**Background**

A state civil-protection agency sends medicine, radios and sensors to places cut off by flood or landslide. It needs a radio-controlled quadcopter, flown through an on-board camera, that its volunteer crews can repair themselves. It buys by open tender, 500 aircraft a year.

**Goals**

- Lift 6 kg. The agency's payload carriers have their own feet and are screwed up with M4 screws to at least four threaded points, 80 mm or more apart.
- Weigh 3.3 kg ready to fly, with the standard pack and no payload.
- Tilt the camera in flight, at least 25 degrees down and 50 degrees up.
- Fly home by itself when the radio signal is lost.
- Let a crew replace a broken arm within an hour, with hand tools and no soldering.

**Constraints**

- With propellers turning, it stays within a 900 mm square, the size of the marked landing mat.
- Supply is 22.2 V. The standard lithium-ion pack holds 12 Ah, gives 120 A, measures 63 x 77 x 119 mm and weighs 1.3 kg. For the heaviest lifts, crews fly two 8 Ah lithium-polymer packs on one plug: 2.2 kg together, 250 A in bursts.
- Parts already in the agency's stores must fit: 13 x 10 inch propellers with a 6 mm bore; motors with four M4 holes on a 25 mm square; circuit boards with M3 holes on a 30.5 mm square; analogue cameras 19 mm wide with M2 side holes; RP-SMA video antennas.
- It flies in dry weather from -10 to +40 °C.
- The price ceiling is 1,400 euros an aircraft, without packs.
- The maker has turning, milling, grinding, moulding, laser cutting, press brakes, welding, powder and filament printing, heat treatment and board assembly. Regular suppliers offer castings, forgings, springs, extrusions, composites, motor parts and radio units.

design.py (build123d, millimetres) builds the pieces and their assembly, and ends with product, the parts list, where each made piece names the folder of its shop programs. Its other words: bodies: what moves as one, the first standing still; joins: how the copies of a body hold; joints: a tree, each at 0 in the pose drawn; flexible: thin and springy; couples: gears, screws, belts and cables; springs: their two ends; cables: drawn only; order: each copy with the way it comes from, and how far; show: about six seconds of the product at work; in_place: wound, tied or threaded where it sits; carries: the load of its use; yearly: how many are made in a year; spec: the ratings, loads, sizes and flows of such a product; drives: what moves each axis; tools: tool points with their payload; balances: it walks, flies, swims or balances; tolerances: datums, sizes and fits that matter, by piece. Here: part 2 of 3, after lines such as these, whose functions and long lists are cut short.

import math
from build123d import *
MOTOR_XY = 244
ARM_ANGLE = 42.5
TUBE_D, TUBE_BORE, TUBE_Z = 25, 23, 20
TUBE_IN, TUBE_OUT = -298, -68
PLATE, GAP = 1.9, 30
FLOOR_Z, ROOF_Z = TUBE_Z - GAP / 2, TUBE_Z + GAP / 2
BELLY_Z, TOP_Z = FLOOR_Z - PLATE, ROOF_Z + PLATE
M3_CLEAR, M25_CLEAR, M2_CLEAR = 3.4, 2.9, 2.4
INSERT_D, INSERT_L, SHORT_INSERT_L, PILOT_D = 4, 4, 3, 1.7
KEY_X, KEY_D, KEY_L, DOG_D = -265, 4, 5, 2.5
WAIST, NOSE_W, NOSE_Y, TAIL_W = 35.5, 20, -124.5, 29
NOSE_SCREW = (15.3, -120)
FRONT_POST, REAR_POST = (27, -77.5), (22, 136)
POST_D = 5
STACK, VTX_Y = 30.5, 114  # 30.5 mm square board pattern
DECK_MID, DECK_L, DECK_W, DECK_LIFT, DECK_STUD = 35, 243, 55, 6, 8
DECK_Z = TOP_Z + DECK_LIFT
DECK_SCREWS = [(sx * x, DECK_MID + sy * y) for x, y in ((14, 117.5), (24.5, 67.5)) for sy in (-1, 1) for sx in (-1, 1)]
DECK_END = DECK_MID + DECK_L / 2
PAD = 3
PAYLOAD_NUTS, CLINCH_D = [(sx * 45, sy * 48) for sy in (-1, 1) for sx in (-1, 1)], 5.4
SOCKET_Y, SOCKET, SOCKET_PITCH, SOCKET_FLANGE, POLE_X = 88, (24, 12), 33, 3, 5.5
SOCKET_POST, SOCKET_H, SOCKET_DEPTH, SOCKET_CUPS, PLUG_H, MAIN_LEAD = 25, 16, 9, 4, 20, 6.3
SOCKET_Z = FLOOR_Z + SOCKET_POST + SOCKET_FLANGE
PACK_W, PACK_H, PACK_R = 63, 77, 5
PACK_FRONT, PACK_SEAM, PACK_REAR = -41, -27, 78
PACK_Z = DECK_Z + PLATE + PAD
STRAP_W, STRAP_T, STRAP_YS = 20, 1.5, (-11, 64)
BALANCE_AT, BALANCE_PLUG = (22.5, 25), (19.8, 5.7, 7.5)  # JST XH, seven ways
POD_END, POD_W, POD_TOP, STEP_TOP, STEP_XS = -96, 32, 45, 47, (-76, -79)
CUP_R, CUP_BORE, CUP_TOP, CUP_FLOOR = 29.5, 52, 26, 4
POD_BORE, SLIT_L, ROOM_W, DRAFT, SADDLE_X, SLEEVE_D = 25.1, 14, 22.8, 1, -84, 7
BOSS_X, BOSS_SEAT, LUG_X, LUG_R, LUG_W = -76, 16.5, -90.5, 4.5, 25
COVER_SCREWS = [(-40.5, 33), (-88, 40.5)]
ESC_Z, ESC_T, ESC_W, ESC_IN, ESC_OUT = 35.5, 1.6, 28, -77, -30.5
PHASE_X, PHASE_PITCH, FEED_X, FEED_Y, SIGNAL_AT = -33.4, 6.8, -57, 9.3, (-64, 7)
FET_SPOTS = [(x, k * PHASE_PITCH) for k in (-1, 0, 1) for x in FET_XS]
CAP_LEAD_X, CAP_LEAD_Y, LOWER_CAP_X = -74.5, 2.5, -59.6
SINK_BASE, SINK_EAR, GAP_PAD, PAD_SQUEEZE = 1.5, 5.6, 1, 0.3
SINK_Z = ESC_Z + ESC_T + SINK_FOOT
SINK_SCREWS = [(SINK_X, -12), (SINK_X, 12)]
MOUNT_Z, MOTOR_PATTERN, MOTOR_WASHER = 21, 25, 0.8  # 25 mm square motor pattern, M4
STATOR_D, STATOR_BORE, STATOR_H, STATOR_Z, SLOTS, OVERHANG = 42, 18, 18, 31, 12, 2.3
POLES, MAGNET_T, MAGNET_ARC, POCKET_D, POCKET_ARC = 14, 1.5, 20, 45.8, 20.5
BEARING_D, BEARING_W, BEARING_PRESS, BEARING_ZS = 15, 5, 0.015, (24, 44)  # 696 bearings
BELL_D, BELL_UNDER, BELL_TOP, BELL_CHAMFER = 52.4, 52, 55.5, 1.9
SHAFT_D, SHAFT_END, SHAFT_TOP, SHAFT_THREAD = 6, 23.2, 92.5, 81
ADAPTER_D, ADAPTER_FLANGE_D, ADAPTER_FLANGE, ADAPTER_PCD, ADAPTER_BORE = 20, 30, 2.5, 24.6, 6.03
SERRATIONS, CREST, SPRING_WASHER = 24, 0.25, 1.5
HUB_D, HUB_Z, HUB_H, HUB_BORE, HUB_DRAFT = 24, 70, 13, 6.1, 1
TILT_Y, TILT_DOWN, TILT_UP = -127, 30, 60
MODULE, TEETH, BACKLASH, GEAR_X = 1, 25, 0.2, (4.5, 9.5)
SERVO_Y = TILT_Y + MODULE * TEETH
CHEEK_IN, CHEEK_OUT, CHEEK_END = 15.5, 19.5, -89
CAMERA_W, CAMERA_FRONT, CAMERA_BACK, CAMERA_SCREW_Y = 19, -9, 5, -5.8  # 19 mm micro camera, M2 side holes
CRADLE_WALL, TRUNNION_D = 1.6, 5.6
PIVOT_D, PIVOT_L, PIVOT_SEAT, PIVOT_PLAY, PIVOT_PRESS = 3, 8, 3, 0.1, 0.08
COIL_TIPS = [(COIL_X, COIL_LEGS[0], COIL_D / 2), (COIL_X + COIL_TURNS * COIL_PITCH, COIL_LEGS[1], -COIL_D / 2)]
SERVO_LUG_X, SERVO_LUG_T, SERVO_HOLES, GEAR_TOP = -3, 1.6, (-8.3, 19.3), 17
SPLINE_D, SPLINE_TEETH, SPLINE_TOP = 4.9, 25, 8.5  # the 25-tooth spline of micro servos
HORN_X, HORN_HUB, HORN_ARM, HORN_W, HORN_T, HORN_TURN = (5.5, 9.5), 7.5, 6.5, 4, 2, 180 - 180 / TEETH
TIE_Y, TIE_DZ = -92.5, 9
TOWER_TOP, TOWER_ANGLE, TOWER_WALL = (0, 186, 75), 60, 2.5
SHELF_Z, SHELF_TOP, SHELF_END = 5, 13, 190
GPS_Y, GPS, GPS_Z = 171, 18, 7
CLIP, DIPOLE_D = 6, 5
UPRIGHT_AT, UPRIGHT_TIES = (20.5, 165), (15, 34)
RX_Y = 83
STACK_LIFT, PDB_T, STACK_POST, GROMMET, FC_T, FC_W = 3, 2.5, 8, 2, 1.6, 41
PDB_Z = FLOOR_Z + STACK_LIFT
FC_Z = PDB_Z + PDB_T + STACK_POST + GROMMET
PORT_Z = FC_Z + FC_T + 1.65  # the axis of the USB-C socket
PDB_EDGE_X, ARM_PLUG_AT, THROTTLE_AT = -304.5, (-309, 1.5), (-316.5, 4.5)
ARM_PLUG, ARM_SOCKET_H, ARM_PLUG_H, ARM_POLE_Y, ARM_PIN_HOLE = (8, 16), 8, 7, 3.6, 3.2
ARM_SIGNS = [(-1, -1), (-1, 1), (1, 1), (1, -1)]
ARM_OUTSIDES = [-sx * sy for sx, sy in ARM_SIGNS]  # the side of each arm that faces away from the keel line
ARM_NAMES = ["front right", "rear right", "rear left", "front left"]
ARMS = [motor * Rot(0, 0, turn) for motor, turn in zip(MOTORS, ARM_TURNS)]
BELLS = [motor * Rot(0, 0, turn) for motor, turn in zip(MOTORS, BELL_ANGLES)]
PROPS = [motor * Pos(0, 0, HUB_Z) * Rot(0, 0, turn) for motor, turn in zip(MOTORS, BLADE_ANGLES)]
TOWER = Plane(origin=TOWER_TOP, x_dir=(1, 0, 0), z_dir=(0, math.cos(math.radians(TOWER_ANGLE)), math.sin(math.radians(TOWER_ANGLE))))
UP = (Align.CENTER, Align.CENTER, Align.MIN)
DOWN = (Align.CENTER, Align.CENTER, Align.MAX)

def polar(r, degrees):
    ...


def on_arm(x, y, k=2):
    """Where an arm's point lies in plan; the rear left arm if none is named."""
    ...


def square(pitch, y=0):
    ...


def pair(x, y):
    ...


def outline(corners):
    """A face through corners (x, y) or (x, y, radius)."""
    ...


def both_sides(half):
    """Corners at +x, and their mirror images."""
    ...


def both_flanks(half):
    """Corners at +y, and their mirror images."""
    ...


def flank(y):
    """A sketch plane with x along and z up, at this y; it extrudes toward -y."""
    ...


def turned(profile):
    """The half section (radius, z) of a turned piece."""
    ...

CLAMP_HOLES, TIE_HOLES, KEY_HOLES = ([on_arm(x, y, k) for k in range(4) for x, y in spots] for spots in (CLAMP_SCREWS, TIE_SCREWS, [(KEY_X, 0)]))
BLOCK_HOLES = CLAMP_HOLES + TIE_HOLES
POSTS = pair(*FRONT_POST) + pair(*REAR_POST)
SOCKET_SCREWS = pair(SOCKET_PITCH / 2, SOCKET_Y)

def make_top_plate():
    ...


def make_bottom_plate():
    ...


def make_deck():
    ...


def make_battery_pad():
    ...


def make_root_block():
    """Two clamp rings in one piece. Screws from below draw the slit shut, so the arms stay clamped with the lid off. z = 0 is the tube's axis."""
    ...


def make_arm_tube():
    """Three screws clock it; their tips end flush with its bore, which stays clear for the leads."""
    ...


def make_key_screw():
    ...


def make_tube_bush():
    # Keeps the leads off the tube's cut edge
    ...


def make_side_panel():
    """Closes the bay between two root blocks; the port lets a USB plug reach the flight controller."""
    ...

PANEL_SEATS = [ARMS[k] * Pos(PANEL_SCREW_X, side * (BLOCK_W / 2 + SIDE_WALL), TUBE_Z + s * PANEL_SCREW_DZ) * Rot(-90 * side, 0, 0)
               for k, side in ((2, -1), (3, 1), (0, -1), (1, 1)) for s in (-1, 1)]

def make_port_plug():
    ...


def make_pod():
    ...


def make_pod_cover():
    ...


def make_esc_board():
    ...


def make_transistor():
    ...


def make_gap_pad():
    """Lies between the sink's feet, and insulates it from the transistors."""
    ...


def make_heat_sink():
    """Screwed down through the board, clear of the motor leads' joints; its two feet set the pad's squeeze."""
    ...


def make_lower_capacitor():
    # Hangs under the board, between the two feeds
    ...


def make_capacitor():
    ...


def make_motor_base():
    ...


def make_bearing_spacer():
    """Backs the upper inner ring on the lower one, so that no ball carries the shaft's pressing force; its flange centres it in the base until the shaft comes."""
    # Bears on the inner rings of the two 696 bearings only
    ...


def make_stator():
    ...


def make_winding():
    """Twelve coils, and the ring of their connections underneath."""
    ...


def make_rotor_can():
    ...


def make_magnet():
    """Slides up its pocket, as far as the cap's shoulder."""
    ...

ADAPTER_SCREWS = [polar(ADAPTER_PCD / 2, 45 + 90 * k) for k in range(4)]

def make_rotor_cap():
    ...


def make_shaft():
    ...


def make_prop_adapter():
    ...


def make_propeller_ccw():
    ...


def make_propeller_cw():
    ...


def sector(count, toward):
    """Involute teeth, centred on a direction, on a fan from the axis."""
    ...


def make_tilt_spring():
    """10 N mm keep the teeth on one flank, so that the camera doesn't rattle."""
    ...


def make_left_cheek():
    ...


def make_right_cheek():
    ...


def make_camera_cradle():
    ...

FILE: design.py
def make_camera():
    with BuildPart() as camera:
        with BuildSketch(flank(CAMERA_BACK)):
            RectangleRounded(CAMERA_W, CAMERA_W, 2)
        extrude(amount=CAMERA_BACK - CAMERA_FRONT)
        with BuildSketch():
            add(outline([(0, CAMERA_FRONT), (7.5, CAMERA_FRONT), (7.5, -10.5), (6, -10.5), (6, -13.5), (8, -14.5), (8, -19.5, 0.6), (6.4, -19.5), (6, -18.6), (3.5, -18.6), (2, -19.3), (0, -19.5)]))
        revolve(axis=Axis.Y)
        with Locations((-2, 1.5, CAMERA_W / 2)):  # socket for its lead
            Box(11, 4, 1.5, align=UP)
        with Locations([(s * CAMERA_W / 2, CAMERA_SCREW_Y, 0) for s in (-1, 1)]):
            Cylinder(1, 8, rotation=(0, 90, 0), mode=Mode.SUBTRACT)
    return camera.part


def make_servo_case():
    middle = sum(SERVO_HOLES) / 2
    with BuildPart() as servo:
        with BuildSketch(Plane.YZ.offset(0.3 - CHEEK_IN)):
            with Locations((middle, 0)):
                RectangleRounded(23, 11.5, 1)
        extrude(amount=CHEEK_IN + 1)
        with Locations(Plane.YZ):
            Cylinder(5.5, 3.5, align=UP)
        with BuildSketch(Plane.YZ.offset(SERVO_LUG_X)):
            with Locations((middle, 0)):
                RectangleRounded(32, 11.5, 1)
            with Locations([(y, 0) for y in SERVO_HOLES]):
                Circle(M2_CLEAR / 2, mode=Mode.SUBTRACT)
        extrude(amount=SERVO_LUG_T)
        with Locations(Plane.YZ):
            Cylinder(2.5, 4, align=UP, mode=Mode.SUBTRACT)
    return servo.part


def spline_section(x, play=0):
    corners = [polar(SPLINE_D / 2 + play - 0.25 * (k % 2), 180 * k / SPLINE_TEETH) for k in range(2 * SPLINE_TEETH)]
    return Plane.YZ.offset(x) * outline(corners)


def make_servo_output():
    with BuildPart() as output:
        with Locations(Plane.YZ.offset(0.05)):
            Cylinder(SPLINE_D / 2, HORN_X[0] - 0.55, align=UP)
        extrude(spline_section(SPLINE_TOP), amount=HORN_X[0] - 0.5 - SPLINE_TOP)
        with Locations(Plane.YZ.offset(SPLINE_TOP)):
            Hole(1, 5.5)
    return output.part


HORN_HOLE = polar(HORN_ARM, HORN_TURN)


def horn_outline(play=0):
    with BuildSketch() as horn:
        Circle(HORN_HUB / 2 + play)
        SlotCenterPoint(polar(HORN_ARM / 2, HORN_TURN), HORN_HOLE, HORN_W + 2 * play)
    return horn.sketch


def make_servo_horn():
    with BuildPart() as horn:
        extrude(Plane.YZ.offset(HORN_X[1]) * horn_outline(), amount=-HORN_T)
        with Locations(Plane.YZ.offset(HORN_X[1])):
            Cylinder(HORN_HUB / 2, HORN_X[1] - HORN_X[0], align=DOWN)
            Hole(M2_CLEAR / 2)
            with Locations(HORN_HOLE):
                Hole(1)
        extrude(spline_section(SPLINE_TOP, 0.01), amount=HORN_X[0] - SPLINE_TOP, mode=Mode.SUBTRACT)
    return horn.part


def make_servo_gear():
    """Sits over the servo's splined horn, and is screwed to its hub and its arm."""
    web = HORN_X[1] + HORN_T
    with BuildPart() as gear:
        extrude(Plane.YZ.offset(GEAR_X[0]) * sector(9, HORN_TURN), amount=GEAR_X[1] - GEAR_X[0], dir=(1, 0, 0))
        extrude(Plane.YZ.offset(GEAR_X[0]) * horn_outline(1.6), amount=web - GEAR_X[0])
        with Locations(Plane.YZ.offset(GEAR_X[0])):
            Cylinder(3.5, GEAR_TOP - GEAR_X[0], align=UP)
        extrude(Plane.YZ.offset(GEAR_X[0]) * horn_outline(0.2), amount=HORN_X[1] - GEAR_X[0], mode=Mode.SUBTRACT)
        with Locations(Plane.YZ.offset(GEAR_TOP)):
            with Locations((0, 0), HORN_HOLE):
                Hole(M2_CLEAR / 2)
    return gear.part


# Tail

UPRIGHT_POST = (UPRIGHT_AT[0] - CLIP / 2 - DIPOLE_D / 2 + 1, UPRIGHT_AT[1])
LEVEL_BAR = (SHELF_END - CLIP / 2 - 3.5, SHELF_Z + CLIP / 2 + 1)
LEVEL_AT = (0, LEVEL_BAR[0] + CLIP / 2 + DIPOLE_D / 2 - 1, LEVEL_BAR[1])


def make_tail_mount():
    wall_y = DECK_END + 0.5
    with BuildPart() as tail:
        with Locations([(x, y, FLOOR_Z) for x, y in pair(*REAR_POST)]):
            Cylinder(4.5, GAP, align=UP)
        with BuildSketch(Plane.XY.offset(SHELF_Z)):
            x, y = REAR_POST
            add(outline(both_sides([(15.5, wall_y), (x - 0.5, 145), (x - 0.5, y), (x + 2, y), (x + 2, 146), (17, wall_y + 3)])))
        extrude(amount=22)
        # Shelf with the satellite receiver's pocket, and a bar for the level antenna
        with BuildSketch(Plane.XY.offset(SHELF_Z)):
            add(outline(both_sides([(17, wall_y), (18, LEVEL_BAR[0] + CLIP / 2, 1.5)])))
        extrude(amount=SHELF_TOP - SHELF_Z)
        with Locations((0, GPS_Y, GPS_Z)):
            Box(GPS + 0.6, GPS + 0.6, 10, align=UP, mode=Mode.SUBTRACT)
        # Tower: a flared foot and a slotted neck
        with Locations((0, wall_y + 1.5, SHELF_Z)):
            Box(34, 3, 33, align=UP)
        foot = Plane.XY.offset(36) * Pos(0, wall_y + 6) * outline([(-17, -6), (17, -6), (12, 8), (-12, 8)])
        under = Plane.XY.offset(25) * Pos(0, wall_y + 1.5) * outline([(-17, -1.5), (17, -1.5), (15, 1.5), (-15, 1.5)])
        waist, top = (TOWER.offset(-down) * outline([(-half, 5), (half, 5), (half, -5), (-half, -5)]) for down, half in ((29, 7.2), (0, 6.5)))
        loft([under, foot, waist, top], ruled=True)
        with Locations(TOWER.offset(-TOWER_WALL)):
            Box(8.4, 14, 24, align=DOWN, mode=Mode.SUBTRACT)
        with Locations(TOWER):
            Hole(3.25, 4)
            Hole(2, 64)
        with Locations((0, wall_y, 20)):  # leads to the antennas and the satellite receiver
            Box(16, 11, 17, mode=Mode.SUBTRACT)
        # Seats and tie ways for the two control antennas
        with Locations((*UPRIGHT_POST, SHELF_Z)):
            Box(CLIP, CLIP, 37, align=UP)
        with Locations((*UPRIGHT_AT, 0)):
            Cylinder(DIPOLE_D / 2, 50, align=UP, mode=Mode.SUBTRACT)
        with Locations(LEVEL_AT):
            Cylinder(DIPOLE_D / 2, 50, rotation=(0, 90, 0), mode=Mode.SUBTRACT)
        for seat in TIE_SEATS:
            with BuildSketch(Plane(seat)):
                Rectangle(CLIP + 3, CLIP + 3)
                Rectangle(CLIP, CLIP, mode=Mode.SUBTRACT)
            extrude(amount=1.6, both=True, mode=Mode.SUBTRACT)
        with Locations([(x, y, FLOOR_Z) for x, y in pair(*REAR_POST)]):
            Cylinder(POST_D / 2 + 0.15, GAP, align=UP, mode=Mode.SUBTRACT)
    return tail.part


TIE_SEATS = [Pos(*UPRIGHT_POST, z) for z in UPRIGHT_TIES] + [Location(Plane(origin=(x, *LEVEL_BAR), x_dir=(0, 1, 0), z_dir=(1, 0, 0))) for x in (-13, 13)]


def make_cable_tie():
    half, reach = CLIP / 2, CLIP / 2 + DIPOLE_D - 1
    with BuildPart() as tie:
        with BuildSketch():
            add(outline(both_flanks([(-half - 0.9, half + 0.9, 0.9), (reach + 0.9, half + 0.9, 3.4)])))
            with Locations((reach + 2.2, 0)):
                Rectangle(3.4, 3.6)
            add(outline(both_flanks([(-half, half), (reach, half, 2.5)])), mode=Mode.SUBTRACT)
        extrude(amount=1.25, both=True)
    return tie.part


def dipole_leg(points, ways):
    """One wire of a T antenna, with the sleeve on its tip."""
    path = Edge.make_spline([Vector(p) for p in points], [Vector(w).normalized() for w in ways])
    with BuildPart() as leg:
        with BuildSketch(Plane(path @ 0, z_dir=path % 0)):
            Circle(0.75)
        sweep(path=path)
        with Locations(Plane(path @ 1, z_dir=path % 1).offset(-1)):
            Cylinder(1.3, 10, align=UP)
    return leg.part


def make_upright_antenna():
    """Its lower wire is bent aside, clear of the ground."""
    legs = [dipole_leg([(0, 0, 44), (0, -7, 72), (0, -16, 101)], [(0, -0.15, 1), (0, -0.25, 1)]),
            dipole_leg([(0, 0, 12), (8, -2, 4), (22, -2.5, 2), (44, 2.5, 1.6)], [(0, 0, -1), (1, 0.4, 0)])]
    with BuildPart() as antenna:
        with Locations((0, 0, 11)):
            Cylinder(DIPOLE_D / 2, 34, align=UP)
        add(legs)
    return antenna.part


def make_level_antenna():
    legs = [dipole_leg([(s * 16, 0, 0), (s * 67, -8, -3)], [(s, 0, 0), (s, -0.25, -0.1)]) for s in (-1, 1)]
    with BuildPart() as antenna:
        Cylinder(DIPOLE_D / 2, 34, rotation=(0, 90, 0))
        add(legs)
    return antenna.part


def make_sma_socket():
    """RP-SMA bulkhead end of the transmitter's pigtail, 1/4-36."""
    with BuildPart() as socket:
        with BuildSketch(Plane.XY.offset(-TOWER_WALL)):
            RegularPolygon(4, 6, major_radius=False, rotation=30)
        extrude(amount=-2)
        with Locations((0, 0, -TOWER_WALL)):
            Cylinder(3.175, 11, align=UP)
            Cylinder(1.9, 7, align=DOWN)
    return socket.part


def make_sma_nut():
    with BuildPart() as nut:
        with BuildSketch():
            RegularPolygon(4, 6, major_radius=False, rotation=30)
            Circle(3.175, mode=Mode.SUBTRACT)
        extrude(amount=1.8)
    return nut.part


def make_sma_plug():
    with BuildPart() as plug:
        with BuildSketch(Plane.XY.offset(4)):
            RegularPolygon(4, 6, major_radius=False, rotation=30)
        extrude(amount=8)
        with Locations((0, 0, 12)):
            Cylinder(2.8, 3, align=UP)
        Cylinder(3.175, 11 - TOWER_WALL, align=UP, mode=Mode.SUBTRACT)
    return plug.part


def make_video_antenna():
    """160 mm, on semi-rigid coaxial cable."""
    path = Edge.make_spline([Vector(0, 0, 24), Vector(0, 27, 147)], [Vector(0, 0, 1), Vector(0, 0.24, 1).normalized()])
    with BuildPart() as antenna:
        with Locations((0, 0, 15)):
            Cone(2.8, 2.1, 12, align=UP)
        with BuildSketch(Plane.XY.offset(24)):
            Circle(1.8)
        sweep(path=path)
        with BuildPart(Plane(path @ 1, z_dir=path % 1), mode=Mode.PRIVATE) as radome:
            Cylinder(7.8, 16, align=UP)
            fillet(radome.edges().filter_by(GeomType.CIRCLE), 2)
            with Locations((0, 0, -4)):
                Cone(2.2, 4, 4.5, align=UP)
        add(radome.part)
    return antenna.part


def make_satellite_receiver():
    with BuildPart() as gps:
        Box(GPS, GPS, 3, align=UP)
        with BuildSketch():
            RectangleRounded(GPS - 2, GPS - 2, 2)
        extrude(amount=SHELF_TOP - GPS_Z)
    return gps.part


def make_radio_receiver():
    with BuildPart() as receiver:
        with BuildSketch():
            RectangleRounded(24, 18, 1.5)
        extrude(amount=4)
    return receiver.part


def make_video_transmitter():
    # Finned case with a fan, tapped on the 30.5 mm pattern
    with BuildPart() as vtx:
        with BuildSketch():
            RectangleRounded(36, 36, 3)
        extrude(amount=12)
        with Locations((0, 0, 8)):
            with GridLocations(3.2, 0, 8, 1):
                Box(1.6, 36, 4, align=UP, mode=Mode.SUBTRACT)
        with BuildSketch(Plane.XY.offset(12)):
            RectangleRounded(25, 25, 2)
            Circle(11.5, mode=Mode.SUBTRACT)
            Circle(5.5)
            with PolarLocations(8.5, 7):
                Rectangle(7.5, 1.2, rotation=25)
        extrude(amount=6)
        with Locations(square(STACK)):
            Cylinder(1.5, 6, align=UP, mode=Mode.SUBTRACT)
    return vtx.part


# Boards and supply

def pdb_corners():
    x, y = on_arm(PDB_EDGE_X, 0)
    slope = 1 / math.tan(math.radians(ARM_ANGLE))
    quarter = [(29, y - (29 - x) * slope), (x - (45 - y) / slope, 45)]
    return both_sides([(px, -py) for px, py in reversed(quarter)] + quarter)


ARM_SOCKETS = [arm * Pos(ARM_PLUG_AT[0], outside * ARM_PLUG_AT[1], PDB_Z + PDB_T) for arm, outside in zip(ARMS, ARM_OUTSIDES)]
ARM_POLES = [[on_arm(ARM_PLUG_AT[0], outside * ARM_PLUG_AT[1] + s * ARM_POLE_Y, k) for s in (1, -1)] for k, outside in enumerate(ARM_OUTSIDES)]


def make_power_board():
    with BuildPart() as board:
        with BuildSketch():
            add(outline(pdb_corners()))
            with Locations(square(STACK)):
                Circle(1.6, mode=Mode.SUBTRACT)
            with Locations([pole for poles in ARM_POLES for pole in poles]):
                Circle(ARM_PIN_HOLE / 2, mode=Mode.SUBTRACT)
        extrude(amount=PDB_T)
    return board.part


def make_flight_controller():
    with BuildPart() as board:
        with BuildSketch():
            RectangleRounded(FC_W, FC_W, 3)
            with Locations(square(STACK)):
                Circle(2, mode=Mode.SUBTRACT)
        extrude(amount=FC_T)
    return board.part


def make_grommet():
    top = FC_T + GROMMET
    with BuildPart() as grommet:
        revolve(turned([(1.5, -GROMMET), (2.9, -GROMMET, 0.6), (2.9, 0), (2, 0), (2, FC_T), (2.9, FC_T), (2.9, top, 0.6), (1.5, top)]), Axis.Z)
    return grommet.part


def make_battery_socket():
    # Stands on two posts of its own, so that deck and top plate lift off it
    with BuildPart() as socket:
        with BuildSketch():
            RectangleRounded(SOCKET_PITCH + 8, SOCKET[1] + 2, 6)
            with Locations(pair(SOCKET_PITCH / 2, 0)):
                Circle(1.6, mode=Mode.SUBTRACT)
        extrude(amount=-SOCKET_FLANGE)
        with BuildSketch():
            RectangleRounded(*SOCKET, 3)
        extrude(amount=SOCKET_H)
        with Locations(pair(POLE_X, 0)):
            Cylinder(3.4, SOCKET_CUPS, align=DOWN)
        extrude(plug_section(SOCKET, SOCKET_H - SOCKET_DEPTH), amount=SOCKET_DEPTH, mode=Mode.SUBTRACT)
    return socket.part


def plug_section(size, z, tight=0):
    """Keyed by two cut corners."""
    x, y, cut = max(size) / 2 - min(size) / 8 + tight, 3 * min(size) / 8 + tight, min(size) / 5
    return Plane.XY.offset(z) * Rot(0, 0, 0 if size[0] > size[1] else 90) * outline(both_flanks([(-x, y, 1.5), (x - cut, y), (x, y - cut)]))


def make_arm_socket():
    with BuildPart() as socket:
        with BuildSketch():
            RectangleRounded(*ARM_PLUG, 1)
        extrude(amount=ARM_SOCKET_H)
        extrude(plug_section(ARM_PLUG, 1), amount=ARM_SOCKET_H - 1, mode=Mode.SUBTRACT)
        with Locations([(0, s * ARM_POLE_Y) for s in (-1, 1)]):
            Cylinder(ARM_PIN_HOLE / 2 - 0.1, PDB_T + 0.5, align=DOWN)
    return socket.part


def make_arm_plug():
    # Passes through the tube on its leads
    with BuildPart() as plug:
        extrude(plug_section(ARM_PLUG, 1, 0.02), amount=ARM_SOCKET_H - 1)
        with BuildSketch(Plane.XY.offset(ARM_SOCKET_H)):
            RectangleRounded(*ARM_PLUG, 1)
        extrude(amount=ARM_PLUG_H)
    return plug.part


def make_battery_plug():
    with BuildPart() as plug:
        extrude(plug_section(SOCKET, SOCKET_H - SOCKET_DEPTH, 0.02), amount=SOCKET_DEPTH)
        with BuildSketch(Plane.XY.offset(SOCKET_H)):
            RectangleRounded(*SOCKET, 3)
        extrude(amount=PLUG_H)
    return plug.part


def make_battery():
    with BuildPart() as pack:
        with BuildSketch(flank(PACK_REAR)):
            with Locations((0, PACK_H / 2)):
                RectangleRounded(PACK_W, PACK_H, PACK_R)
        extrude(amount=PACK_REAR - PACK_SEAM)
        fillet(pack.faces().sort_by(Axis.Y)[-1].edges(), 3)
    return pack.part


def make_balance_plug():
    with BuildPart() as plug:
        Box(*BALANCE_PLUG, align=(Align.CENTER, Align.MIN, Align.MIN))
        with Locations((0, BALANCE_PLUG[1] / 2)):
            with GridLocations(2.5, 0, 7, 1):
                Box(1, 1, 5, align=UP, mode=Mode.SUBTRACT)
    return plug.part


def make_battery_cap():
    with BuildPart() as cap:
        with BuildSketch():
            add(outline(both_sides([(PACK_W / 2, PACK_FRONT, 9), (PACK_W / 2, PACK_SEAM)])))
        extrude(amount=PACK_H)
        fillet([e for e in cap.edges() if abs(e.center().Z - PACK_H / 2) > 1 and e.center().Y < PACK_SEAM - 1], PACK_R - 1)
        with BuildSketch(flank(PACK_FRONT)):
            with Locations((0, PACK_H / 2)):
                RectangleRounded(40, 62, 14)
        extrude(amount=-0.8, taper=45, mode=Mode.SUBTRACT)
        with BuildSketch(Plane.XY.offset(PACK_H)):  # thumb notch
            with Locations((0, PACK_SEAM)):
                SlotOverall(20, 9)
        extrude(amount=-1.2, mode=Mode.SUBTRACT)
    return cap.part


def strap_loop(out):
    half, deck, under = PACK_W / 2 + out, DECK_W / 2 + out, -PAD - PLATE - out
    return outline(both_sides([(deck + 0.3, under, 0.3 + out), (half, 1.5 - out / 3, 3 + out), (half, PACK_H + out, PACK_R + out)]))


def make_strap():
    """Its free end doubles back through the buckle and down the left side."""
    with BuildPart() as strap:
        with BuildSketch(flank(0)):
            add(strap_loop(2 * STRAP_T))
            with Locations((5, PACK_H - 20)):
                Rectangle(40, 40, align=(Align.MIN, Align.MIN), mode=Mode.INTERSECT)
            add(strap_loop(STRAP_T))
            add(strap_loop(0), mode=Mode.SUBTRACT)
        extrude(amount=STRAP_W / 2, both=True)
    return strap.part


def make_buckle():
    with BuildPart() as buckle:
        with BuildSketch(Plane.XY.offset(PACK_H)):
            RectangleRounded(15, STRAP_W + 7, 3)
            Rectangle(8, STRAP_W, mode=Mode.SUBTRACT)
        extrude(amount=STRAP_T + 2.5)
        fillet(buckle.faces().sort_by(Axis.Z)[-1].outer_wire().edges(), 1.2)
        with Locations((0, 0, PACK_H)):
            Box(20, STRAP_W, STRAP_T, align=UP, mode=Mode.SUBTRACT)
    return buckle.part


# Standard parts

def make_screw(d, length, head_d, head_h, key, domed=True):
    with BuildPart() as screw:
        crown = [(head_d / 2, 0.15 * head_h), (0.42 * head_d, 0.6 * head_h), (0.24 * head_d, head_h)] if domed else [(head_d / 2, head_h, 0.1 * d)]
        revolve(turned([(0, -length), (0.4 * d, -length), (d / 2, 0.1 * d - length), (d / 2, 0), (head_d / 2, 0), *crown, (0, head_h)]), Axis.Z)
        with BuildSketch(Plane.XY.offset(head_h)):
            RegularPolygon(key / 2, 6, major_radius=False)
        extrude(amount=-0.55 * head_h, mode=Mode.SUBTRACT)
    return screw.part


def make_button_screw(d, length):
    return make_screw(d, length, *{2.5: (4.7, 1.3, 1.5), 3: (5.7, 1.65, 2), 4: (7.6, 2.2, 2.5)}[d])


def make_ring(outside, bore, length, z=0):
    with BuildPart() as ring:
        with BuildSketch(Plane.XY.offset(z)):
            Circle(outside / 2)
            Circle(bore / 2, mode=Mode.SUBTRACT)
        extrude(amount=length)
    return ring.part


def make_nut(d, flats, height, collar=0):
    with BuildPart() as nut:
        with BuildSketch():
            RegularPolygon(flats / 2, 6, major_radius=False)
        extrude(amount=height)
        if collar:
            Cylinder(0.47 * flats, height + collar, align=UP)
        Cylinder(d / 2, height + collar, align=UP, mode=Mode.SUBTRACT)
    return nut.part


def make_deck_post():
    with BuildPart() as post:
        with BuildSketch():
            RegularPolygon(POST_D / 2, 6, major_radius=False)
        extrude(amount=DECK_LIFT)
        Cylinder(1.5, DECK_STUD, align=DOWN)
        with Locations((0, 0, DECK_LIFT)):
            Hole(1.5, DECK_LIFT - 1)
    return post.part


def make_clinch_nut():
    with BuildPart() as nut:
        revolve(turned([(2, -0.9), (CLINCH_D / 2, -0.9), (CLINCH_D / 2, 0), (3.95, 0), (3.95, 2), (2, 2)]), Axis.Z)
    return nut.part


def make_dowel():
    with BuildPart() as pin:
        Cylinder(PIVOT_D / 2, PIVOT_L, align=UP)
        chamfer(pin.edges().filter_by(GeomType.CIRCLE), 0.3)
    return pin.part


def make_o_ring():
    with BuildPart() as ring:
        Torus(SHAFT_D / 2 + 0.5, 0.5)
    return ring.part


if __name__ == "__main__":
    FLIP, ALONG_X = Rot(180, 0, 0), Rot(0, 90, 0)
    ON_TUBE, CAMERA, SERVO, ON_TOWER = Pos(0, 0, TUBE_Z), Pos(0, TILT_Y, TUBE_Z), Pos(0, SERVO_Y, TUBE_Z), Location(TOWER)
    ON_SOCKET = Pos(0, SOCKET_Y, SOCKET_Z)
    WASHER_Z = SHAFT_END - 0.8

    def copies(piece, places):
        return [place * piece for place in places]

    def on_arms(piece, *places, frames=ARMS):
        return [frame * place * piece for frame in frames for place in places or [Pos()]]

    def at(spots, z, turn=Rot()):
        return [Pos(x, y, z) * turn for x, y in spots]

    def sideways(x, y, z):
        """A screw's place on a pod's side at this y, head outward."""
        return Pos(x, y, z) * Rot(-math.copysign(90, y), 0, 0)

    m3x6, m3x8, m3x25 = (make_button_screw(3, length) for length in (6, 8, 25))
    tapping, long_tapping = (make_screw(2.2, length, 4.2, 1.8, 1.3) for length in (6.5, 9.5))
    insert, standoff, locknut = make_ring(INSERT_D, 3, INSERT_L, -INSERT_L), make_ring(POST_D, 3, GAP), make_nut(3, 5.5, 2.4, 1.6)
    stack_spacer = make_ring(6, 3.2, STACK_LIFT)
    tube_bosses = [sideways(BOSS_X, s * BOSS_SEAT, TUBE_Z) for s in (-1, 1)]
    nose_bosses = at(pair(*NOSE_SCREW), ROOF_Z) + at(pair(*NOSE_SCREW), FLOOR_Z, FLIP)

    assembly = Compound(children=[
        Pos(0, 0, BELLY_Z) * make_bottom_plate(),  # Bottom plate-1
        *copies(make_clinch_nut(), at(PAYLOAD_NUTS, FLOOR_Z)),  # Payload nut
        Pos(0, 0, ROOF_Z) * make_top_plate(),  # Top plate-1
        Pos(0, 0, DECK_Z) * make_deck(),  # Deck-1
        Pos(0, 0, DECK_Z + PLATE) * make_battery_pad(),  # Battery pad-1
        *copies(make_deck_post(), at(DECK_SCREWS, TOP_Z)),  # Deck post
        *copies(m3x6, at(DECK_SCREWS, DECK_Z + PLATE)),  # Deck screw
        *copies(locknut, at(DECK_SCREWS, ROOF_Z, FLIP)),  # Deck nut
        *copies(standoff, at(POSTS, FLOOR_Z)),  # Standoff
        *copies(m3x8, at(TIE_HOLES + POSTS + SOCKET_SCREWS, BELLY_Z, FLIP)),  # Belly screw
        *copies(m3x8, at(POSTS, TOP_Z)),  # Standoff screw
        *copies(m3x25, at(CLAMP_HOLES, BELLY_Z, FLIP)),  # Clamp screw
        *copies(m3x8, at(BLOCK_HOLES, TOP_Z)),  # Lid screw
        *copies(make_side_panel(), [Rot(0, 0, 0), Rot(0, 0, 180)]),  # Side panel
        *copies(make_button_screw(2.5, 6), PANEL_SEATS),  # Panel screw
        *copies(make_port_plug(), [Rot(0, 0, turn) * Pos(WAIST - 0.5, 0, PORT_Z) * ALONG_X for turn in (0, 180)]),  # Port plug
        *on_arms(make_root_block(), ON_TUBE),  # Root block
        *on_arms(make_arm_tube(), ON_TUBE),  # Arm tube
        *on_arms(make_tube_bush(), Pos(TUBE_IN, 0, TUBE_Z) * ALONG_X),  # Tube bush
        *on_arms(make_key_screw(), Pos(KEY_X, 0, TUBE_Z + TUBE_BORE / 2)),  # Key screw
        *on_arms(make_pod()),  # Pod
        *on_arms(make_pod_cover()),  # Pod cover
        *on_arms(tapping, *[sideways(x, s * POD_W / 2, z) for x, z in COVER_SCREWS for s in (-1, 1)]),  # Cover screw
        *on_arms(make_ring(INSERT_D, 3, SHORT_INSERT_L, -SHORT_INSERT_L), *tube_bosses),  # Tube insert
        *on_arms(make_button_screw(3, 5), *tube_bosses),  # Tube screw
        *on_arms(insert, sideways(LUG_X, -LUG_W / 2, LUG_R)),  # Pinch insert
        *on_arms(m3x25, sideways(LUG_X, LUG_W / 2, LUG_R)),  # Pinch screw
        *on_arms(make_esc_board(), Pos(0, 0, ESC_Z)),  # Speed controller
        *on_arms(make_transistor(), *at(FET_SPOTS, ESC_Z + ESC_T)),  # Transistor

        *on_arms(make_gap_pad(), Pos(0, 0, SINK_Z - GAP_PAD)),  # Gap pad
        *on_arms(make_heat_sink(), Pos(0, 0, SINK_Z)),  # Heat sink
        *on_arms(long_tapping, *at(SINK_SCREWS, SINK_Z + SINK_BASE)),  # Sink screw
        *on_arms(make_capacitor()),  # Capacitor
        *on_arms(make_lower_capacitor(), Pos(LOWER_CAP_X, 0, ESC_Z)),  # Lower capacitor
        *on_arms(make_ring(SLEEVE_D, 4.3, CUP_FLOOR), *at(square(MOTOR_PATTERN), MOUNT_Z - CUP_FLOOR)),  # Motor sleeve
        *on_arms(make_motor_base()),  # Motor base
        *on_arms(make_ring(9, 4.3, MOTOR_WASHER), *at(square(MOTOR_PATTERN), MOUNT_Z - CUP_FLOOR, FLIP)),  # Motor washer
        *on_arms(make_button_screw(4, 10), *at(square(MOTOR_PATTERN), MOUNT_Z - CUP_FLOOR - MOTOR_WASHER, FLIP)),  # Motor screw
        *on_arms(make_stator()),  # Stator
        *on_arms(make_winding()),  # Winding
        *on_arms(make_ring(BEARING_D, 9.4, BEARING_W), *[Pos(0, 0, z) for z in BEARING_ZS]),  # Bearing outer ring
        *on_arms(make_ring(8.9, SHAFT_D, BEARING_W), *[Pos(0, 0, z) for z in BEARING_ZS]),  # Bearing inner ring
        *on_arms(make_bearing_spacer()),  # Bearing spacer
        *copies(make_rotor_can(), BELLS),  # Rotor can
        *on_arms(make_magnet(), *[Rot(0, 0, 360 * k / POLES) for k in range(POLES)], frames=BELLS),  # Magnet
        *copies(make_rotor_cap(), BELLS),  # Rotor cap
        *copies(make_shaft(), BELLS),  # Shaft
        *copies(make_prop_adapter(), BELLS),  # Propeller adapter
        *on_arms(make_screw(2.5, 6, 4.5, 2.5, 2, False), *at(ADAPTER_SCREWS, BELL_TOP + ADAPTER_FLANGE), frames=BELLS),  # Adapter screw
        *on_arms(make_o_ring(), Pos(0, 0, (SHAFT_END + BEARING_ZS[0]) / 2), frames=BELLS),  # Preload ring
        *on_arms(make_ring(9, 3.2, SHAFT_END - WASHER_Z), Pos(0, 0, WASHER_Z), frames=BELLS),  # End washer
        *on_arms(m3x6, Pos(0, 0, WASHER_Z) * FLIP, frames=BELLS),  # End screw
        *copies(make_propeller_ccw(), PROPS[0::2]),  # Anticlockwise propeller
        *copies(make_propeller_cw(), PROPS[1::2]),  # Clockwise propeller
        *on_arms(make_ring(14, 6.4, SPRING_WASHER), Pos(0, 0, HUB_H), frames=PROPS),  # Propeller washer
        *on_arms(make_nut(6, 10, 5.2, 1.8), Pos(0, 0, HUB_H + SPRING_WASHER), frames=PROPS),  # Propeller nut
        CAMERA * make_left_cheek(),  # Left cheek-1
        CAMERA * make_right_cheek(),  # Right cheek-1
        *copies(insert, nose_bosses),  # Nose insert
        *copies(m3x6, [boss * Pos(0, 0, PLATE) for boss in nose_bosses]),  # Nose screw
        *copies(long_tapping, [Pos(CHEEK_OUT, TIE_Y, TUBE_Z + s * TIE_DZ) * ALONG_X for s in (-1, 1)]),  # Cheek screw
        *copies(make_dowel(), [CAMERA * Pos(s * (CHEEK_IN + PIVOT_SEAT), 0) * Rot(0, -90 * s, 0) for s in (-1, 1)]),  # Pivot pin
        CAMERA * make_tilt_spring(),  # Tilt spring-1
        CAMERA * make_camera_cradle(),  # Camera cradle-1
        CAMERA * make_camera(),  # Camera-1
        *copies(make_screw(2, 5, 3.8, 2, 1.5, False), [CAMERA * Pos(s * (CAMERA_W / 2 + 0.1 + CRADLE_WALL), CAMERA_SCREW_Y) * Rot(0, 90 * s, 0) for s in (-1, 1)]),  # Camera screw
        SERVO * make_servo_case(),  # Servo case-1
        SERVO * make_servo_output(),  # Servo output-1
        *copies(tapping, [SERVO * Pos(SERVO_LUG_X + SERVO_LUG_T, y) * ALONG_X for y in SERVO_HOLES]),  # Servo screw
        SERVO * make_servo_horn(),  # Servo horn-1
        SERVO * make_servo_gear(),  # Servo gear-1
        SERVO * Pos(GEAR_TOP, 0) * ALONG_X * make_screw(2, 12, 3.8, 2, 1.5, False),  # Horn screw-1
        SERVO * Pos(HORN_X[1] + HORN_T, *HORN_HOLE) * ALONG_X * make_screw(2, 4, 3.8, 2, 1.5, False),  # Gear screw-1
        Pos() * make_tail_mount(),  # Tail mount-1
        ON_TOWER * make_sma_socket(),  # Antenna socket-1
        ON_TOWER * make_sma_nut(),  # Antenna nut-1
        ON_TOWER * make_sma_plug(),  # Antenna plug-1
        ON_TOWER * make_video_antenna(),  # Video antenna-1
        Pos(*UPRIGHT_AT) * make_upright_antenna(),  # Upright antenna-1
        Pos(*LEVEL_AT) * make_level_antenna(),  # Level antenna-1
        *copies(make_cable_tie(), TIE_SEATS),  # Cable tie
        Pos(0, GPS_Y, GPS_Z) * make_satellite_receiver(),  # Satellite receiver-1
        Pos(0, RX_Y, FLOOR_Z) * make_radio_receiver(),  # Radio receiver-1
        Pos(0, VTX_Y, FLOOR_Z) * make_video_transmitter(),  # Video transmitter-1
        *copies(m3x6, at(square(STACK, VTX_Y), BELLY_Z, FLIP)),  # Transmitter screw
        *copies(make_button_screw(3, 30), at(square(STACK), BELLY_Z, FLIP)),  # Stack screw
        *copies(stack_spacer, at(square(STACK), FLOOR_Z)),  # Stack spacer
        Pos(0, 0, PDB_Z) * make_power_board(),  # Power board-1
        *copies(make_arm_socket(), ARM_SOCKETS),  # Arm socket
        *copies(make_arm_plug(), ARM_SOCKETS),  # Arm plug
        *copies(make_nut(3, 5.5, STACK_POST), at(square(STACK), PDB_Z + PDB_T)),  # Stack post
        Pos(0, 0, FC_Z) * make_flight_controller(),  # Flight controller-1
        *copies(make_grommet(), at(square(STACK), FC_Z)),  # Grommet
        *copies(locknut, at(square(STACK), FC_Z + FC_T + GROMMET)),  # Stack nut
        *copies(make_ring(POST_D, 3, SOCKET_POST), at(SOCKET_SCREWS, FLOOR_Z)),  # Socket post
        ON_SOCKET * make_battery_socket(),  # Battery socket-1
        *copies(m3x8, at(SOCKET_SCREWS, SOCKET_Z)),  # Socket screw
        ON_SOCKET * make_battery_plug(),  # Battery plug-1
        Pos(0, 0, PACK_Z) * make_battery(),  # Battery-1
        Pos(0, 0, PACK_Z) * make_battery_cap(),  # Battery cap-1
        Pos(BALANCE_AT[0], PACK_REAR, PACK_Z + BALANCE_AT[1]) * make_balance_plug(),  # Balance plug-1
        *copies(make_strap(), [Pos(0, y, PACK_Z) for y in STRAP_YS]),  # Strap
        *copies(make_buckle(), [Pos(-2.5, y, PACK_Z) for y in STRAP_YS]),  # Buckle
    ])


def named(piece, *numbers):
    return [f"{piece}-{n}" for n in numbers]


def of_arm(piece, k, each=1):
    """The copies of a piece on arm k."""
    return named(piece, *range(k * each + 1, (k + 1) * each + 1))


def every(piece, count):
    return of_arm(piece, 0, count)


def way(frame, x, y, z):
    return [round(v, 5) for v in (frame * Pos(x, y, z)).position - frame.position]


def put(names, source=None, travel=30):
    return {"put": names, "from": source, "travel": travel} if source else {"put": names}


ABOVE, BELOW, LEFT, RIGHT, AHEAD, ASTERN = [0, 0, 1], [0, 0, -1], [1, 0, 0], [-1, 0, 0], [0, -1, 0], [0, 1, 0]
PROP_NAMES = ["Anticlockwise propeller-1", "Clockwise propeller-1", "Anticlockwise propeller-2", "Clockwise propeller-2"]
MAST = list(TOWER.z_dir)
POLES_OF_SUPPLY = [(1, "red rubber"), (-1, "black rubber")]


def rotor_copies(k):
    counts = {"Rotor can": 1, "Magnet": POLES, "Rotor cap": 1, "Shaft": 1, "Propeller adapter": 1, "Adapter screw": 4, "Bearing inner ring": 2, "Bearing spacer": 1,
              "Preload ring": 1, "End washer": 1, "End screw": 1, "Propeller washer": 1, "Propeller nut": 1}
    return [name for piece, each in counts.items() for name in of_arm(piece, k, each)] + [PROP_NAMES[k]]


def arm_joins(k):
    n = k + 1
    # The cap is shrunk onto the can; retaining compound also holds it, and the bearings' outer rings, when the motor is hot
    # The shaft is a light push fit in the inner rings, inserts and sleeves are knurled and set hot, the gap pad holds by its tack and the plug by its sprung contacts
    singles = [("Stator", "Motor base", "glue"), ("Rotor can", "Rotor cap", "press"), ("Shaft", "Rotor cap", "press"), ("Arm tube", "Root block", "clamp"), ("Arm tube", "Pod", "clamp"),
               ("Tube bush", "Arm tube", "glue"), ("Pinch insert", "Pod", "press"), ("Capacitor", "Speed controller", "solder"), ("Capacitor", "Pod", "glue"),
               ("Rotor can", "Rotor cap", "glue"), ("Lower capacitor", "Speed controller", "solder"), ("Gap pad", "Heat sink", "glue"), ("Arm plug", "Arm socket", "press")]
    several = [("Magnet", POLES, "Rotor can", "glue"), ("Bearing outer ring", 2, "Motor base", "press"), ("Bearing outer ring", 2, "Motor base", "glue"), ("Bearing inner ring", 2, "Shaft", "press"),
               ("Transistor", 6, "Speed controller", "solder"), ("Tube insert", 2, "Pod", "press"), ("Motor sleeve", 4, "Pod", "press")]
    return ([[f"{a}-{n}", f"{b}-{n}", how] for a, b, how in singles] + [[name, f"{b}-{n}", how] for a, each, b, how in several for name in of_arm(a, k, each)]
            + [[f"Arm socket-{n}", "Power board-1", "solder"]])


def arm_steps(k):
    def one(piece, each=1):
        return of_arm(piece, k, each)

    inward, port, starboard = way(ARMS[k], -1, 0, 0), way(ARMS[k], 0, 1, 0), way(ARMS[k], 0, -1, 0)
    bearings = list(zip(one("Bearing outer ring", 2), one("Bearing inner ring", 2)))
    bell, motor, controller, arm = (f"{ARM_NAMES[k]} {what}" for what in ("bell", "motor", "controller", "arm"))
    return [
        # Each finished bell, and each propeller, is balanced to G6.3 with putty, which is not listed as a step
        {"group": bell, "steps": [put(one("Rotor cap")), put(one("Rotor can"), BELOW), put(one("Magnet", POLES), BELOW), put(one("Shaft"), ABOVE, 40),
                                  put(one("Propeller adapter"), ABOVE, 40), put(one("Adapter screw", 4), ABOVE, 40)]},
        # The bell's shaft goes in against a tubular anvil, which reaches the lower inner ring through the base's underside
        {"group": motor, "steps": [put(one("Motor base")), put(list(bearings[0]), BELOW), put(one("Bearing spacer"), ABOVE), put(list(bearings[1]), ABOVE),
                                   put(one("Stator") + one("Winding"), ABOVE), put([f"@{bell}"], ABOVE, 40),
                                   put(one("Preload ring"), BELOW), put(one("End washer"), BELOW), put(one("End screw"), BELOW)]},
        {"group": controller, "steps": [put(one("Speed controller")), put(one("Transistor", 6), ABOVE), put(one("Capacitor"), ABOVE), put(one("Lower capacitor"), BELOW)]},
        # The controller comes with its feeds and throttle lead; the motor's leads are soldered to it from above before pad and sink go on
        {"group": arm, "steps": [put(one("Pod")), put(one("Pinch insert") + one("Tube insert", 2)[:1], starboard), put(one("Tube insert", 2)[1:], port), put(one("Motor sleeve", 4), ABOVE),
                                 put([f"@{motor}"], ABOVE), put(one("Motor washer", 4), BELOW), put(one("Motor screw", 4), BELOW),
                                 put([f"@{controller}"], ABOVE, 40), put(one("Gap pad"), ABOVE), put(one("Heat sink"), ABOVE), put(one("Sink screw", 2), ABOVE),
                                 put(one("Pod cover"), ABOVE), put(one("Cover screw", 4)[0::2], starboard), put(one("Cover screw", 4)[1::2], port),
                                 put(one("Arm tube"), inward, 40), put(one("Tube screw", 2)[:1], starboard), put(one("Tube screw", 2)[1:], port),
                                 put(one("Pinch screw"), port, 50), put(one("Tube bush"), inward), put(one("Root block"), inward, 50), put(one("Key screw"), ABOVE)]},
    ]


def run(d, finish, *points, frame=Pos()):
    """A cable through points (x, y, z, direction), on the frame unless a body is named last."""
    return {"d": d, "finish": finish, "through": [[body[0] if body else "frame", [round(v, 2) for v in (frame * Pos(x, y, z)).position], way(frame, *heading)] for x, y, z, heading, *body in points]}


def arm_cables(k):
    board, outside = PDB_Z + PDB_T, ARM_OUTSIDES[k]
    plug_x, plug_y, plug_top = ARM_PLUG_AT[0], outside * ARM_PLUG_AT[1], board + ARM_SOCKET_H + ARM_PLUG_H
    feeds = [run(4.2, colour, (plug_x + ARM_PLUG[0] / 2, plug_y + s * ARM_POLE_Y, plug_top - 3, LEFT), (TUBE_IN + 30, s * 2.2, TUBE_Z - 2, LEFT), (TUBE_OUT - 24, s * 2.2, TUBE_Z - 2, LEFT),
                 (TUBE_OUT, s * 6.4, TUBE_Z - 1, (1, s * 0.4, 0.3)), (FEED_X, s * FEED_Y, ESC_Z, ABOVE), frame=ARMS[k]) for s, colour in POLES_OF_SUPPLY]
    signal = run(1.8, "white rubber", (THROTTLE_AT[0], outside * THROTTLE_AT[1], board + 4, ABOVE), (plug_x, plug_y, plug_top + 2.5, LEFT), (TUBE_IN + 20, 0, TUBE_Z + 6, LEFT),
                 (TUBE_OUT - 20, 2, TUBE_Z + 4, LEFT), (TUBE_OUT - 2, 5.5, TUBE_Z + 5, (1, 0.25, 0.4)), (*SIGNAL_AT, ESC_Z, ABOVE), frame=ARMS[k])
    phases = [run(3.2, "black rubber", (-16, j * 3.6, STATOR_Z - OVERHANG - 1.6, (-1, 0, -0.35)), (-24, j * 4, MOUNT_Z + 4.4, RIGHT), (PHASE_X, j * PHASE_PITCH, ESC_Z, (0, j * 0.2, 1)), frame=ARMS[k]) for j in (-1, 0, 1)]
    return feeds + [signal] + phases


def made(folder, material, finish):
    return {"folder": folder, "material": material, "finish": finish}


def unit(name, finish, material, grams, **more):
    return {"bought": name, "finish": finish, "material": material, "grams": grams, **more}


def standard(name, finish="blackened steel"):
    return {"bought": name, "finish": finish}


def thread(d, pitch, start, end, male=False):
    return {"male": male, "d": d, "pitch": pitch, "from": start, "to": end}


def round_post(length, grams):
    return unit(f"round standoff M3 x {length}, 5 across, tapped both ends", "black paint", "aluminium", grams, threads=[thread(3, 0.5, [0, 0, 0], [0, 0, 10]), thread(3, 0.5, [0, 0, length], [0, 0, length - 10])])


BLACK_METAL, NYLON, GREY_METAL = "#1d1f21 anodised", "#222325 plastic", "#77776f anodised"
STATOR = "wound motor stator 42 x 18, 12 slots, 540 rpm/V, 22.2 V 62 A"
SERVO_UNIT = "low-profile micro servo 23 x 11.5 x 19, 12 g, metal gears, 5 V, 0.2 N m"
PACK = "Li-ion flight battery pack 6S 22.2 V 12000 mAh 10C, with balance lead"
POLYMER_CAN = "solid polymer capacitor 1000 uF 35 V, 7.5 A ripple, 12.5 x 20"
ANTENNA = "video antenna 5.8 GHz RHCP 160 mm with RP-SMA plug"
WEBBING = "battery strap 20 x 400, hook and loop, with buckle"
REAR_EDGE, FC_TOP, FC_UNDER, PLUG_TOP = FC_W / 2, FC_Z + FC_T + 1, FC_Z - 1, SOCKET_Z + SOCKET_H + PLUG_H

product = {
    "name": "13-inch tube-arm FPV quadcopter",
    "yearly": 500,
    "pieces": {
        "Bottom plate": made("bottom_plate", "aluminium 7075-T6", BLACK_METAL),
        "Top plate": made("top_plate", "aluminium 7075-T6", BLACK_METAL),
        "Deck": made("deck", "aluminium 7075-T6", BLACK_METAL),
        "Battery pad": made("battery_pad", "rubber", "black rubber"),
        "Side panel": made("side_panel", "PA12", NYLON),
        "Root block": made("root_block", "aluminium 6061-T6", "#262728 anodised"),
        "Tube bush": made("tube_bush", "PA12", NYLON),
        "Pod": made("pod", "PA6-GF30", NYLON),
        "Pod cover": made("pod_cover", "PA6-GF30", NYLON),
        "Speed controller": made("speed_controller", "FR4", "black plastic"),
        "Gap pad": made("gap_pad", "silicone", "grey rubber"),
        "Heat sink": made("heat_sink", "aluminium 6061-T6", "aluminium"),
        "Motor base": made("motor_base", "aluminium 6061-T6", GREY_METAL),
        "Bearing spacer": made("bearing_spacer", "aluminium 6061-T6", GREY_METAL),
        "Rotor can": made("rotor_can", "mild steel S235", "#77776f paint"),
        "Rotor cap": made("rotor_cap", "aluminium 6061-T6", GREY_METAL),
        "Shaft": made("shaft", "alloy steel 42CrMo4", "blackened steel"),
        "Propeller adapter": made("prop_adapter", "aluminium 6061-T6", GREY_METAL),
        "Anticlockwise propeller": made("propeller_ccw", "PA6-GF30", "#333436 plastic"),
        "Clockwise propeller": made("propeller_cw", "PA6-GF30", "#333436 plastic"),
        "Left cheek": made("left_cheek", "PA12", NYLON),
        "Right cheek": made("right_cheek", "PA12", NYLON),
        "Camera cradle": made("camera_cradle", "PA12", NYLON),
        "Servo gear": made("servo_gear", "PA12", NYLON),
        "Tilt spring": {**made("tilt_spring", "stainless spring steel 301", "steel"), "flexible": True},
        "Tail mount": made("tail_mount", "PA12", NYLON),
        "Power board": made("power_board", "FR4", "black plastic"),
        "Flight controller": made("flight_controller", "FR4", "black plastic"),
        # Ordered to length with its three holes, as the shop cuts no carbon
        "Arm tube": unit("carbon tube 25 x 23 x 230, 3K twill, cut and drilled", "#2e3032 plastic", "carbon fibre", 27),
        "Stator": unit(STATOR, "steel", "steel", 82),
        "Winding": unit(STATOR, "copper", "copper", 38),
        "Magnet": unit("arc magnet N45SH, R22.9 x 1.5 x 19, 20 deg", "chrome", "neodymium", 1.65),
        "Bearing outer ring": {"bought": "BEARING 696"},
        "Bearing inner ring": {"bought": "BEARING 696"},
        "Preload ring": {"bought": "ORING 6x1"},
        "End washer": unit("washer DIN 9021 M3, 9 x 0.8", "brass", "brass", 0.4),
        # Only the upper transistor of each pair, which carries the sink; its twin is one of the board's own parts
        "Transistor": unit("MOSFET CSD18509Q5B 40 V 100 A 1 milliohm, SON 5 x 6", "black plastic", "plastic", 0.1),
        "Capacitor": unit(f"{POLYMER_CAN}, leads bent", "#1f5a4c plastic", "aluminium", 3.5),
        "Lower capacitor": unit(POLYMER_CAN, "#1f5a4c plastic", "aluminium", 3.5),
        "Camera": unit("FPV camera 19 mm, analogue 1500 lines, 5 V 0.5 W", "black plastic", "plastic", 9,
                       threads=[thread(2, 0.4, [s * CAMERA_W / 2, CAMERA_SCREW_Y, 0], [s * (CAMERA_W / 2 - 4), CAMERA_SCREW_Y, 0]) for s in (-1, 1)]),
        "Servo case": unit(SERVO_UNIT, "black plastic", "plastic", 11),
        "Servo output": unit(SERVO_UNIT, "brass", "brass", 1, threads=[thread(2, 0.4, [SPLINE_TOP, 0, 0], [SPLINE_TOP - 5.5, 0, 0])]),
        "Servo horn": unit("aluminium horn for a 25-tooth 4.9 mm spline, one arm, tapped M2", "aluminium", "aluminium", 0.4, threads=[thread(2, 0.4, [HORN_X[1], *HORN_HOLE], [HORN_X[1] - HORN_T, *HORN_HOLE])]),
        "Video transmitter": unit("video transmitter 5.8 GHz 3 W with heat sink and fan, 7 to 36 V", "dark grey paint", "aluminium", 30,
                                  threads=[thread(3, 0.5, [x, y, 0], [x, y, 6]) for x, y in square(STACK)]),
        "Radio receiver": unit("diversity radio receiver 868/915 MHz, 5 V", "black plastic", "plastic", 3),
        "Satellite receiver": unit("satellite receiver with compass, 18 x 18, 5 V", "black plastic", "plastic", 7),
        "Antenna socket": unit("RP-SMA bulkhead socket on a coaxial pigtail", "brass", "brass", 4, threads=[thread(6.35, 0.706, [0, 0, 11 - TOWER_WALL], [0, 0, -TOWER_WALL], True)]),
        "Antenna nut": unit("SMA nut 1/4-36", "black paint", "brass", 0.4, threads=[thread(6.35, 0.706, [0, 0, 0], [0, 0, 1.8])]),
        "Antenna plug": unit(ANTENNA, "brass", "brass", 3, threads=[thread(6.35, 0.706, [0, 0, 4], [0, 0, 11 - TOWER_WALL])]),
        "Video antenna": unit(ANTENNA, "black plastic", "plastic", 10),
        "Upright antenna": unit("T antenna 868 MHz, one wire bent aside", "black plastic", "plastic", 3),
        "Level antenna": unit("T antenna 868 MHz", "black plastic", "plastic", 3),
        "Cable tie": unit("cable tie 2.5 x 100", "black plastic", "PA6", 0.1),
        # Like all flight packs it has no cut-out, which would drop the aircraft; the flight controller watches its current and voltage
        "Battery": unit(PACK, "#29292b plastic", "plastic", 1270),
        "Battery cap": unit(PACK, "#d2d5d8 plastic", "plastic", 20),
        "Balance plug": unit(PACK, "white plastic", "plastic", 1),
        "Battery plug": unit("two-pole anti-spark battery plug, 120 A, 300 A peak", "black plastic", "PA6", 14),
        "Battery socket": unit("two-pole anti-spark panel socket, 120 A, 300 A peak", "black plastic", "PA6", 15),
        "Arm socket": unit("keyed two-pole board socket, 3.5 mm contacts, 80 A", "yellow plastic", "PA6", 2.5),
        "Arm plug": unit("keyed two-pole right-angle plug, 3.5 mm contacts, 80 A", "yellow plastic", "PA6", 3),
        "Strap": unit(WEBBING, "#252527 fabric", "fabric", 7),
        "Buckle": unit(WEBBING, "black plastic", "plastic", 1),
        "Port plug": unit("rubber blanking grommet for a 14 mm hole", "black rubber", "rubber", 1),
        "Grommet": unit("silicone damping grommet M3 for a 4 mm hole", "blue rubber", "silicone", 0.1),
        "Standoff": round_post(GAP, 1.2),
        "Socket post": round_post(SOCKET_POST, 1),
        "Deck post": unit("hexagon standoff M3 x 6 with an 8 mm stud", "black paint", "aluminium", 0.4,
                          threads=[thread(3, 0.5, [0, 0, DECK_LIFT], [0, 0, 1]), thread(3, 0.5, [0, 0, 0], [0, 0, -DECK_STUD], True)]),
        "Stack spacer": unit("nylon spacer 6 x 3.2 x 3", "black plastic", "PA6", 0.1),
        "Stack post": unit("nylon hexagon standoff M3 x 8, tapped through", "black plastic", "PA6", 0.2, threads=[thread(3, 0.5, [0, 0, 0], [0, 0, STACK_POST])]),
        "Key screw": unit("set screw ISO 4028 M4 x 5, dog point", "blackened steel", "steel", 0.3, threads=[thread(KEY_D, 0.7, [0, 0, KEY_L], [0, 0, 1], True)]),
        "Motor sleeve": unit("knurled compression sleeve 7 x 4.3 x 4", "aluminium", "aluminium", 0.26),
        # Drawn flat, as tightened; its spring keeps the clamp while the hub settles
        "Propeller washer": unit("conical spring washer DIN 6796 M6, 14 x 1.5", "blackened steel", "spring steel", 1.4),
        "Payload nut": {"bought": "CLINCH M4"},
        "Pivot pin": standard("ISO2338 3x8"),
        "Deck screw": standard("ISO7380 M3x6", "steel"),
        "Deck nut": standard("ISO10511 M3", "steel"),
        "Belly screw": standard("ISO7380 M3x8", "steel"),
        "Standoff screw": standard("ISO7380 M3x8"),
        "Clamp screw": standard("ISO7380 M3x25", "steel"),
        "Lid screw": standard("ISO7380 M3x8", "steel"),
        "Panel screw": standard("ISO7380 M2.5x6"),
        "Cover screw": standard("TAPPING 2.2x6.5"),
        "Sink screw": standard("TAPPING 2.2x9.5", "steel"),
        "Tube insert": {"bought": "INSERT M3x3"},
        "Tube screw": standard("ISO7380 M3x5"),
        "Pinch insert": {"bought": "INSERT M3x4"},
        "Pinch screw": standard("ISO7380 M3x25"),
        "Motor washer": standard("ISO7089 M4"),
        "Motor screw": standard("ISO7380 M4x10"),
        "Adapter screw": standard("ISO4762 M2.5x6", "steel"),
        "End screw": standard("ISO7380 M3x6"),
        "Propeller nut": standard("ISO7040 M6"),
        "Nose insert": {"bought": "INSERT M3x4"},
        "Nose screw": standard("ISO7380 M3x6", "steel"),
        "Cheek screw": standard("TAPPING 2.2x9.5"),
        "Camera screw": standard("ISO4762 M2x5"),
        "Servo screw": standard("TAPPING 2.2x6.5"),
        "Horn screw": standard("ISO4762 M2x12"),
        "Gear screw": standard("ISO4762 M2x4"),
        "Transmitter screw": standard("ISO7380 M3x6", "steel"),
        "Stack screw": standard("ISO7380 M3x30", "steel"),
        "Stack nut": standard("ISO10511 M3", "steel"),
        "Socket screw": standard("ISO7380 M3x8"),
    },
    "bodies": {
        "frame": ["Bottom plate-1"],
        **{f"{name} rotor": rotor_copies(k) for k, name in enumerate(ARM_NAMES)},
        "camera": ["Camera cradle-1", "Camera-1", *every("Camera screw", 2)],
        "servo horn": ["Servo output-1", "Servo horn-1", "Servo gear-1", "Horn screw-1", "Gear screw-1"],
    },
    # Every screw into metal gets medium threadlocker, which is not listed as a join
    "joins": [
        *[join for k in range(4) for join in arm_joins(k)],
        # Knurled inserts, set hot
        *[[name, cheek, "press"] for name, cheek in zip(every("Nose insert", 4), ["Right cheek-1", "Left cheek-1"] * 2)],
        ["Pivot pin-1", "Right cheek-1", "press"],
        ["Pivot pin-2", "Left cheek-1", "press"],
        *[[name, "Bottom plate-1", "press"] for name in every("Payload nut", 4)],
        *[[f"Port plug-{n}", f"Side panel-{n}", "snap"] for n in (1, 2)],
        *[[f"Cable tie-{n}", other, "tie"] for n, antenna in enumerate(["Upright antenna-1"] * 2 + ["Level antenna-1"] * 2, 1) for other in (antenna, "Tail mount-1")],
        *[[strap, other, "tie"] for strap in every("Strap", 2) for other in ("Battery-1", "Deck-1")],
        # The pad and both receivers are stuck on with double-sided tape, and the cap is part of the pack as sold
        ["Battery pad-1", "Deck-1", "glue"],
        ["Battery cap-1", "Battery-1", "glue"],
        ["Radio receiver-1", "Bottom plate-1", "glue"],
        ["Satellite receiver-1", "Tail mount-1", "glue"],
        # The plug is held by its sprung contacts and pulls out by hand
        ["Battery plug-1", "Battery socket-1", "press"],
    ],
    "joints": [
        *[{"name": f"{name} rotor", "type": "hinge", "on": "frame", "moves": f"{name} rotor", "at": [sx * MOTOR_XY, sy * MOTOR_XY, STATOR_Z], "axis": ABOVE} for name, (sx, sy) in zip(ARM_NAMES, ARM_SIGNS)],
        {"name": "camera tilt", "type": "hinge", "on": "frame", "moves": "camera", "at": [0, TILT_Y, TUBE_Z], "axis": RIGHT, "range": [-TILT_DOWN, TILT_UP]},
        {"name": "servo horn", "type": "hinge", "on": "frame", "moves": "servo horn", "at": [0, SERVO_Y, TUBE_Z], "axis": RIGHT},
    ],
    "couples": [{"follows": "servo horn", "drive": "camera tilt", "ratio": -1, "between": ["Servo gear-1", "Camera cradle-1"]}],
    "springs": [{"copy": "Tilt spring-1", **{end: [body, [x, TILT_Y + y, TUBE_Z + z]] for end, body, (x, y, z) in zip(("from", "to"), ("frame", "camera"), COIL_TIPS)}}],
    "drives": [
        # 0.0177 N m/A: 40 A rated, 62 A peak; 540 rpm/V at 22.2 V
        *[{"joint": f"{name} rotor", "by": [f"Stator-{k + 1}", f"Rotor can-{k + 1}"], "rated": 0.7, "peak": 1.1, "speed": 72000} for k, name in enumerate(ARM_NAMES)],
        {"joint": "camera tilt", "by": ["Servo case-1", "Servo output-1"], "rated": 0.07, "peak": 0.2, "speed": 600},
    ],
    "tools": [{"on": "Bottom plate-1", "at": [0, 0, BELLY_Z], "payload_kg": 6}],
    "balances": True,
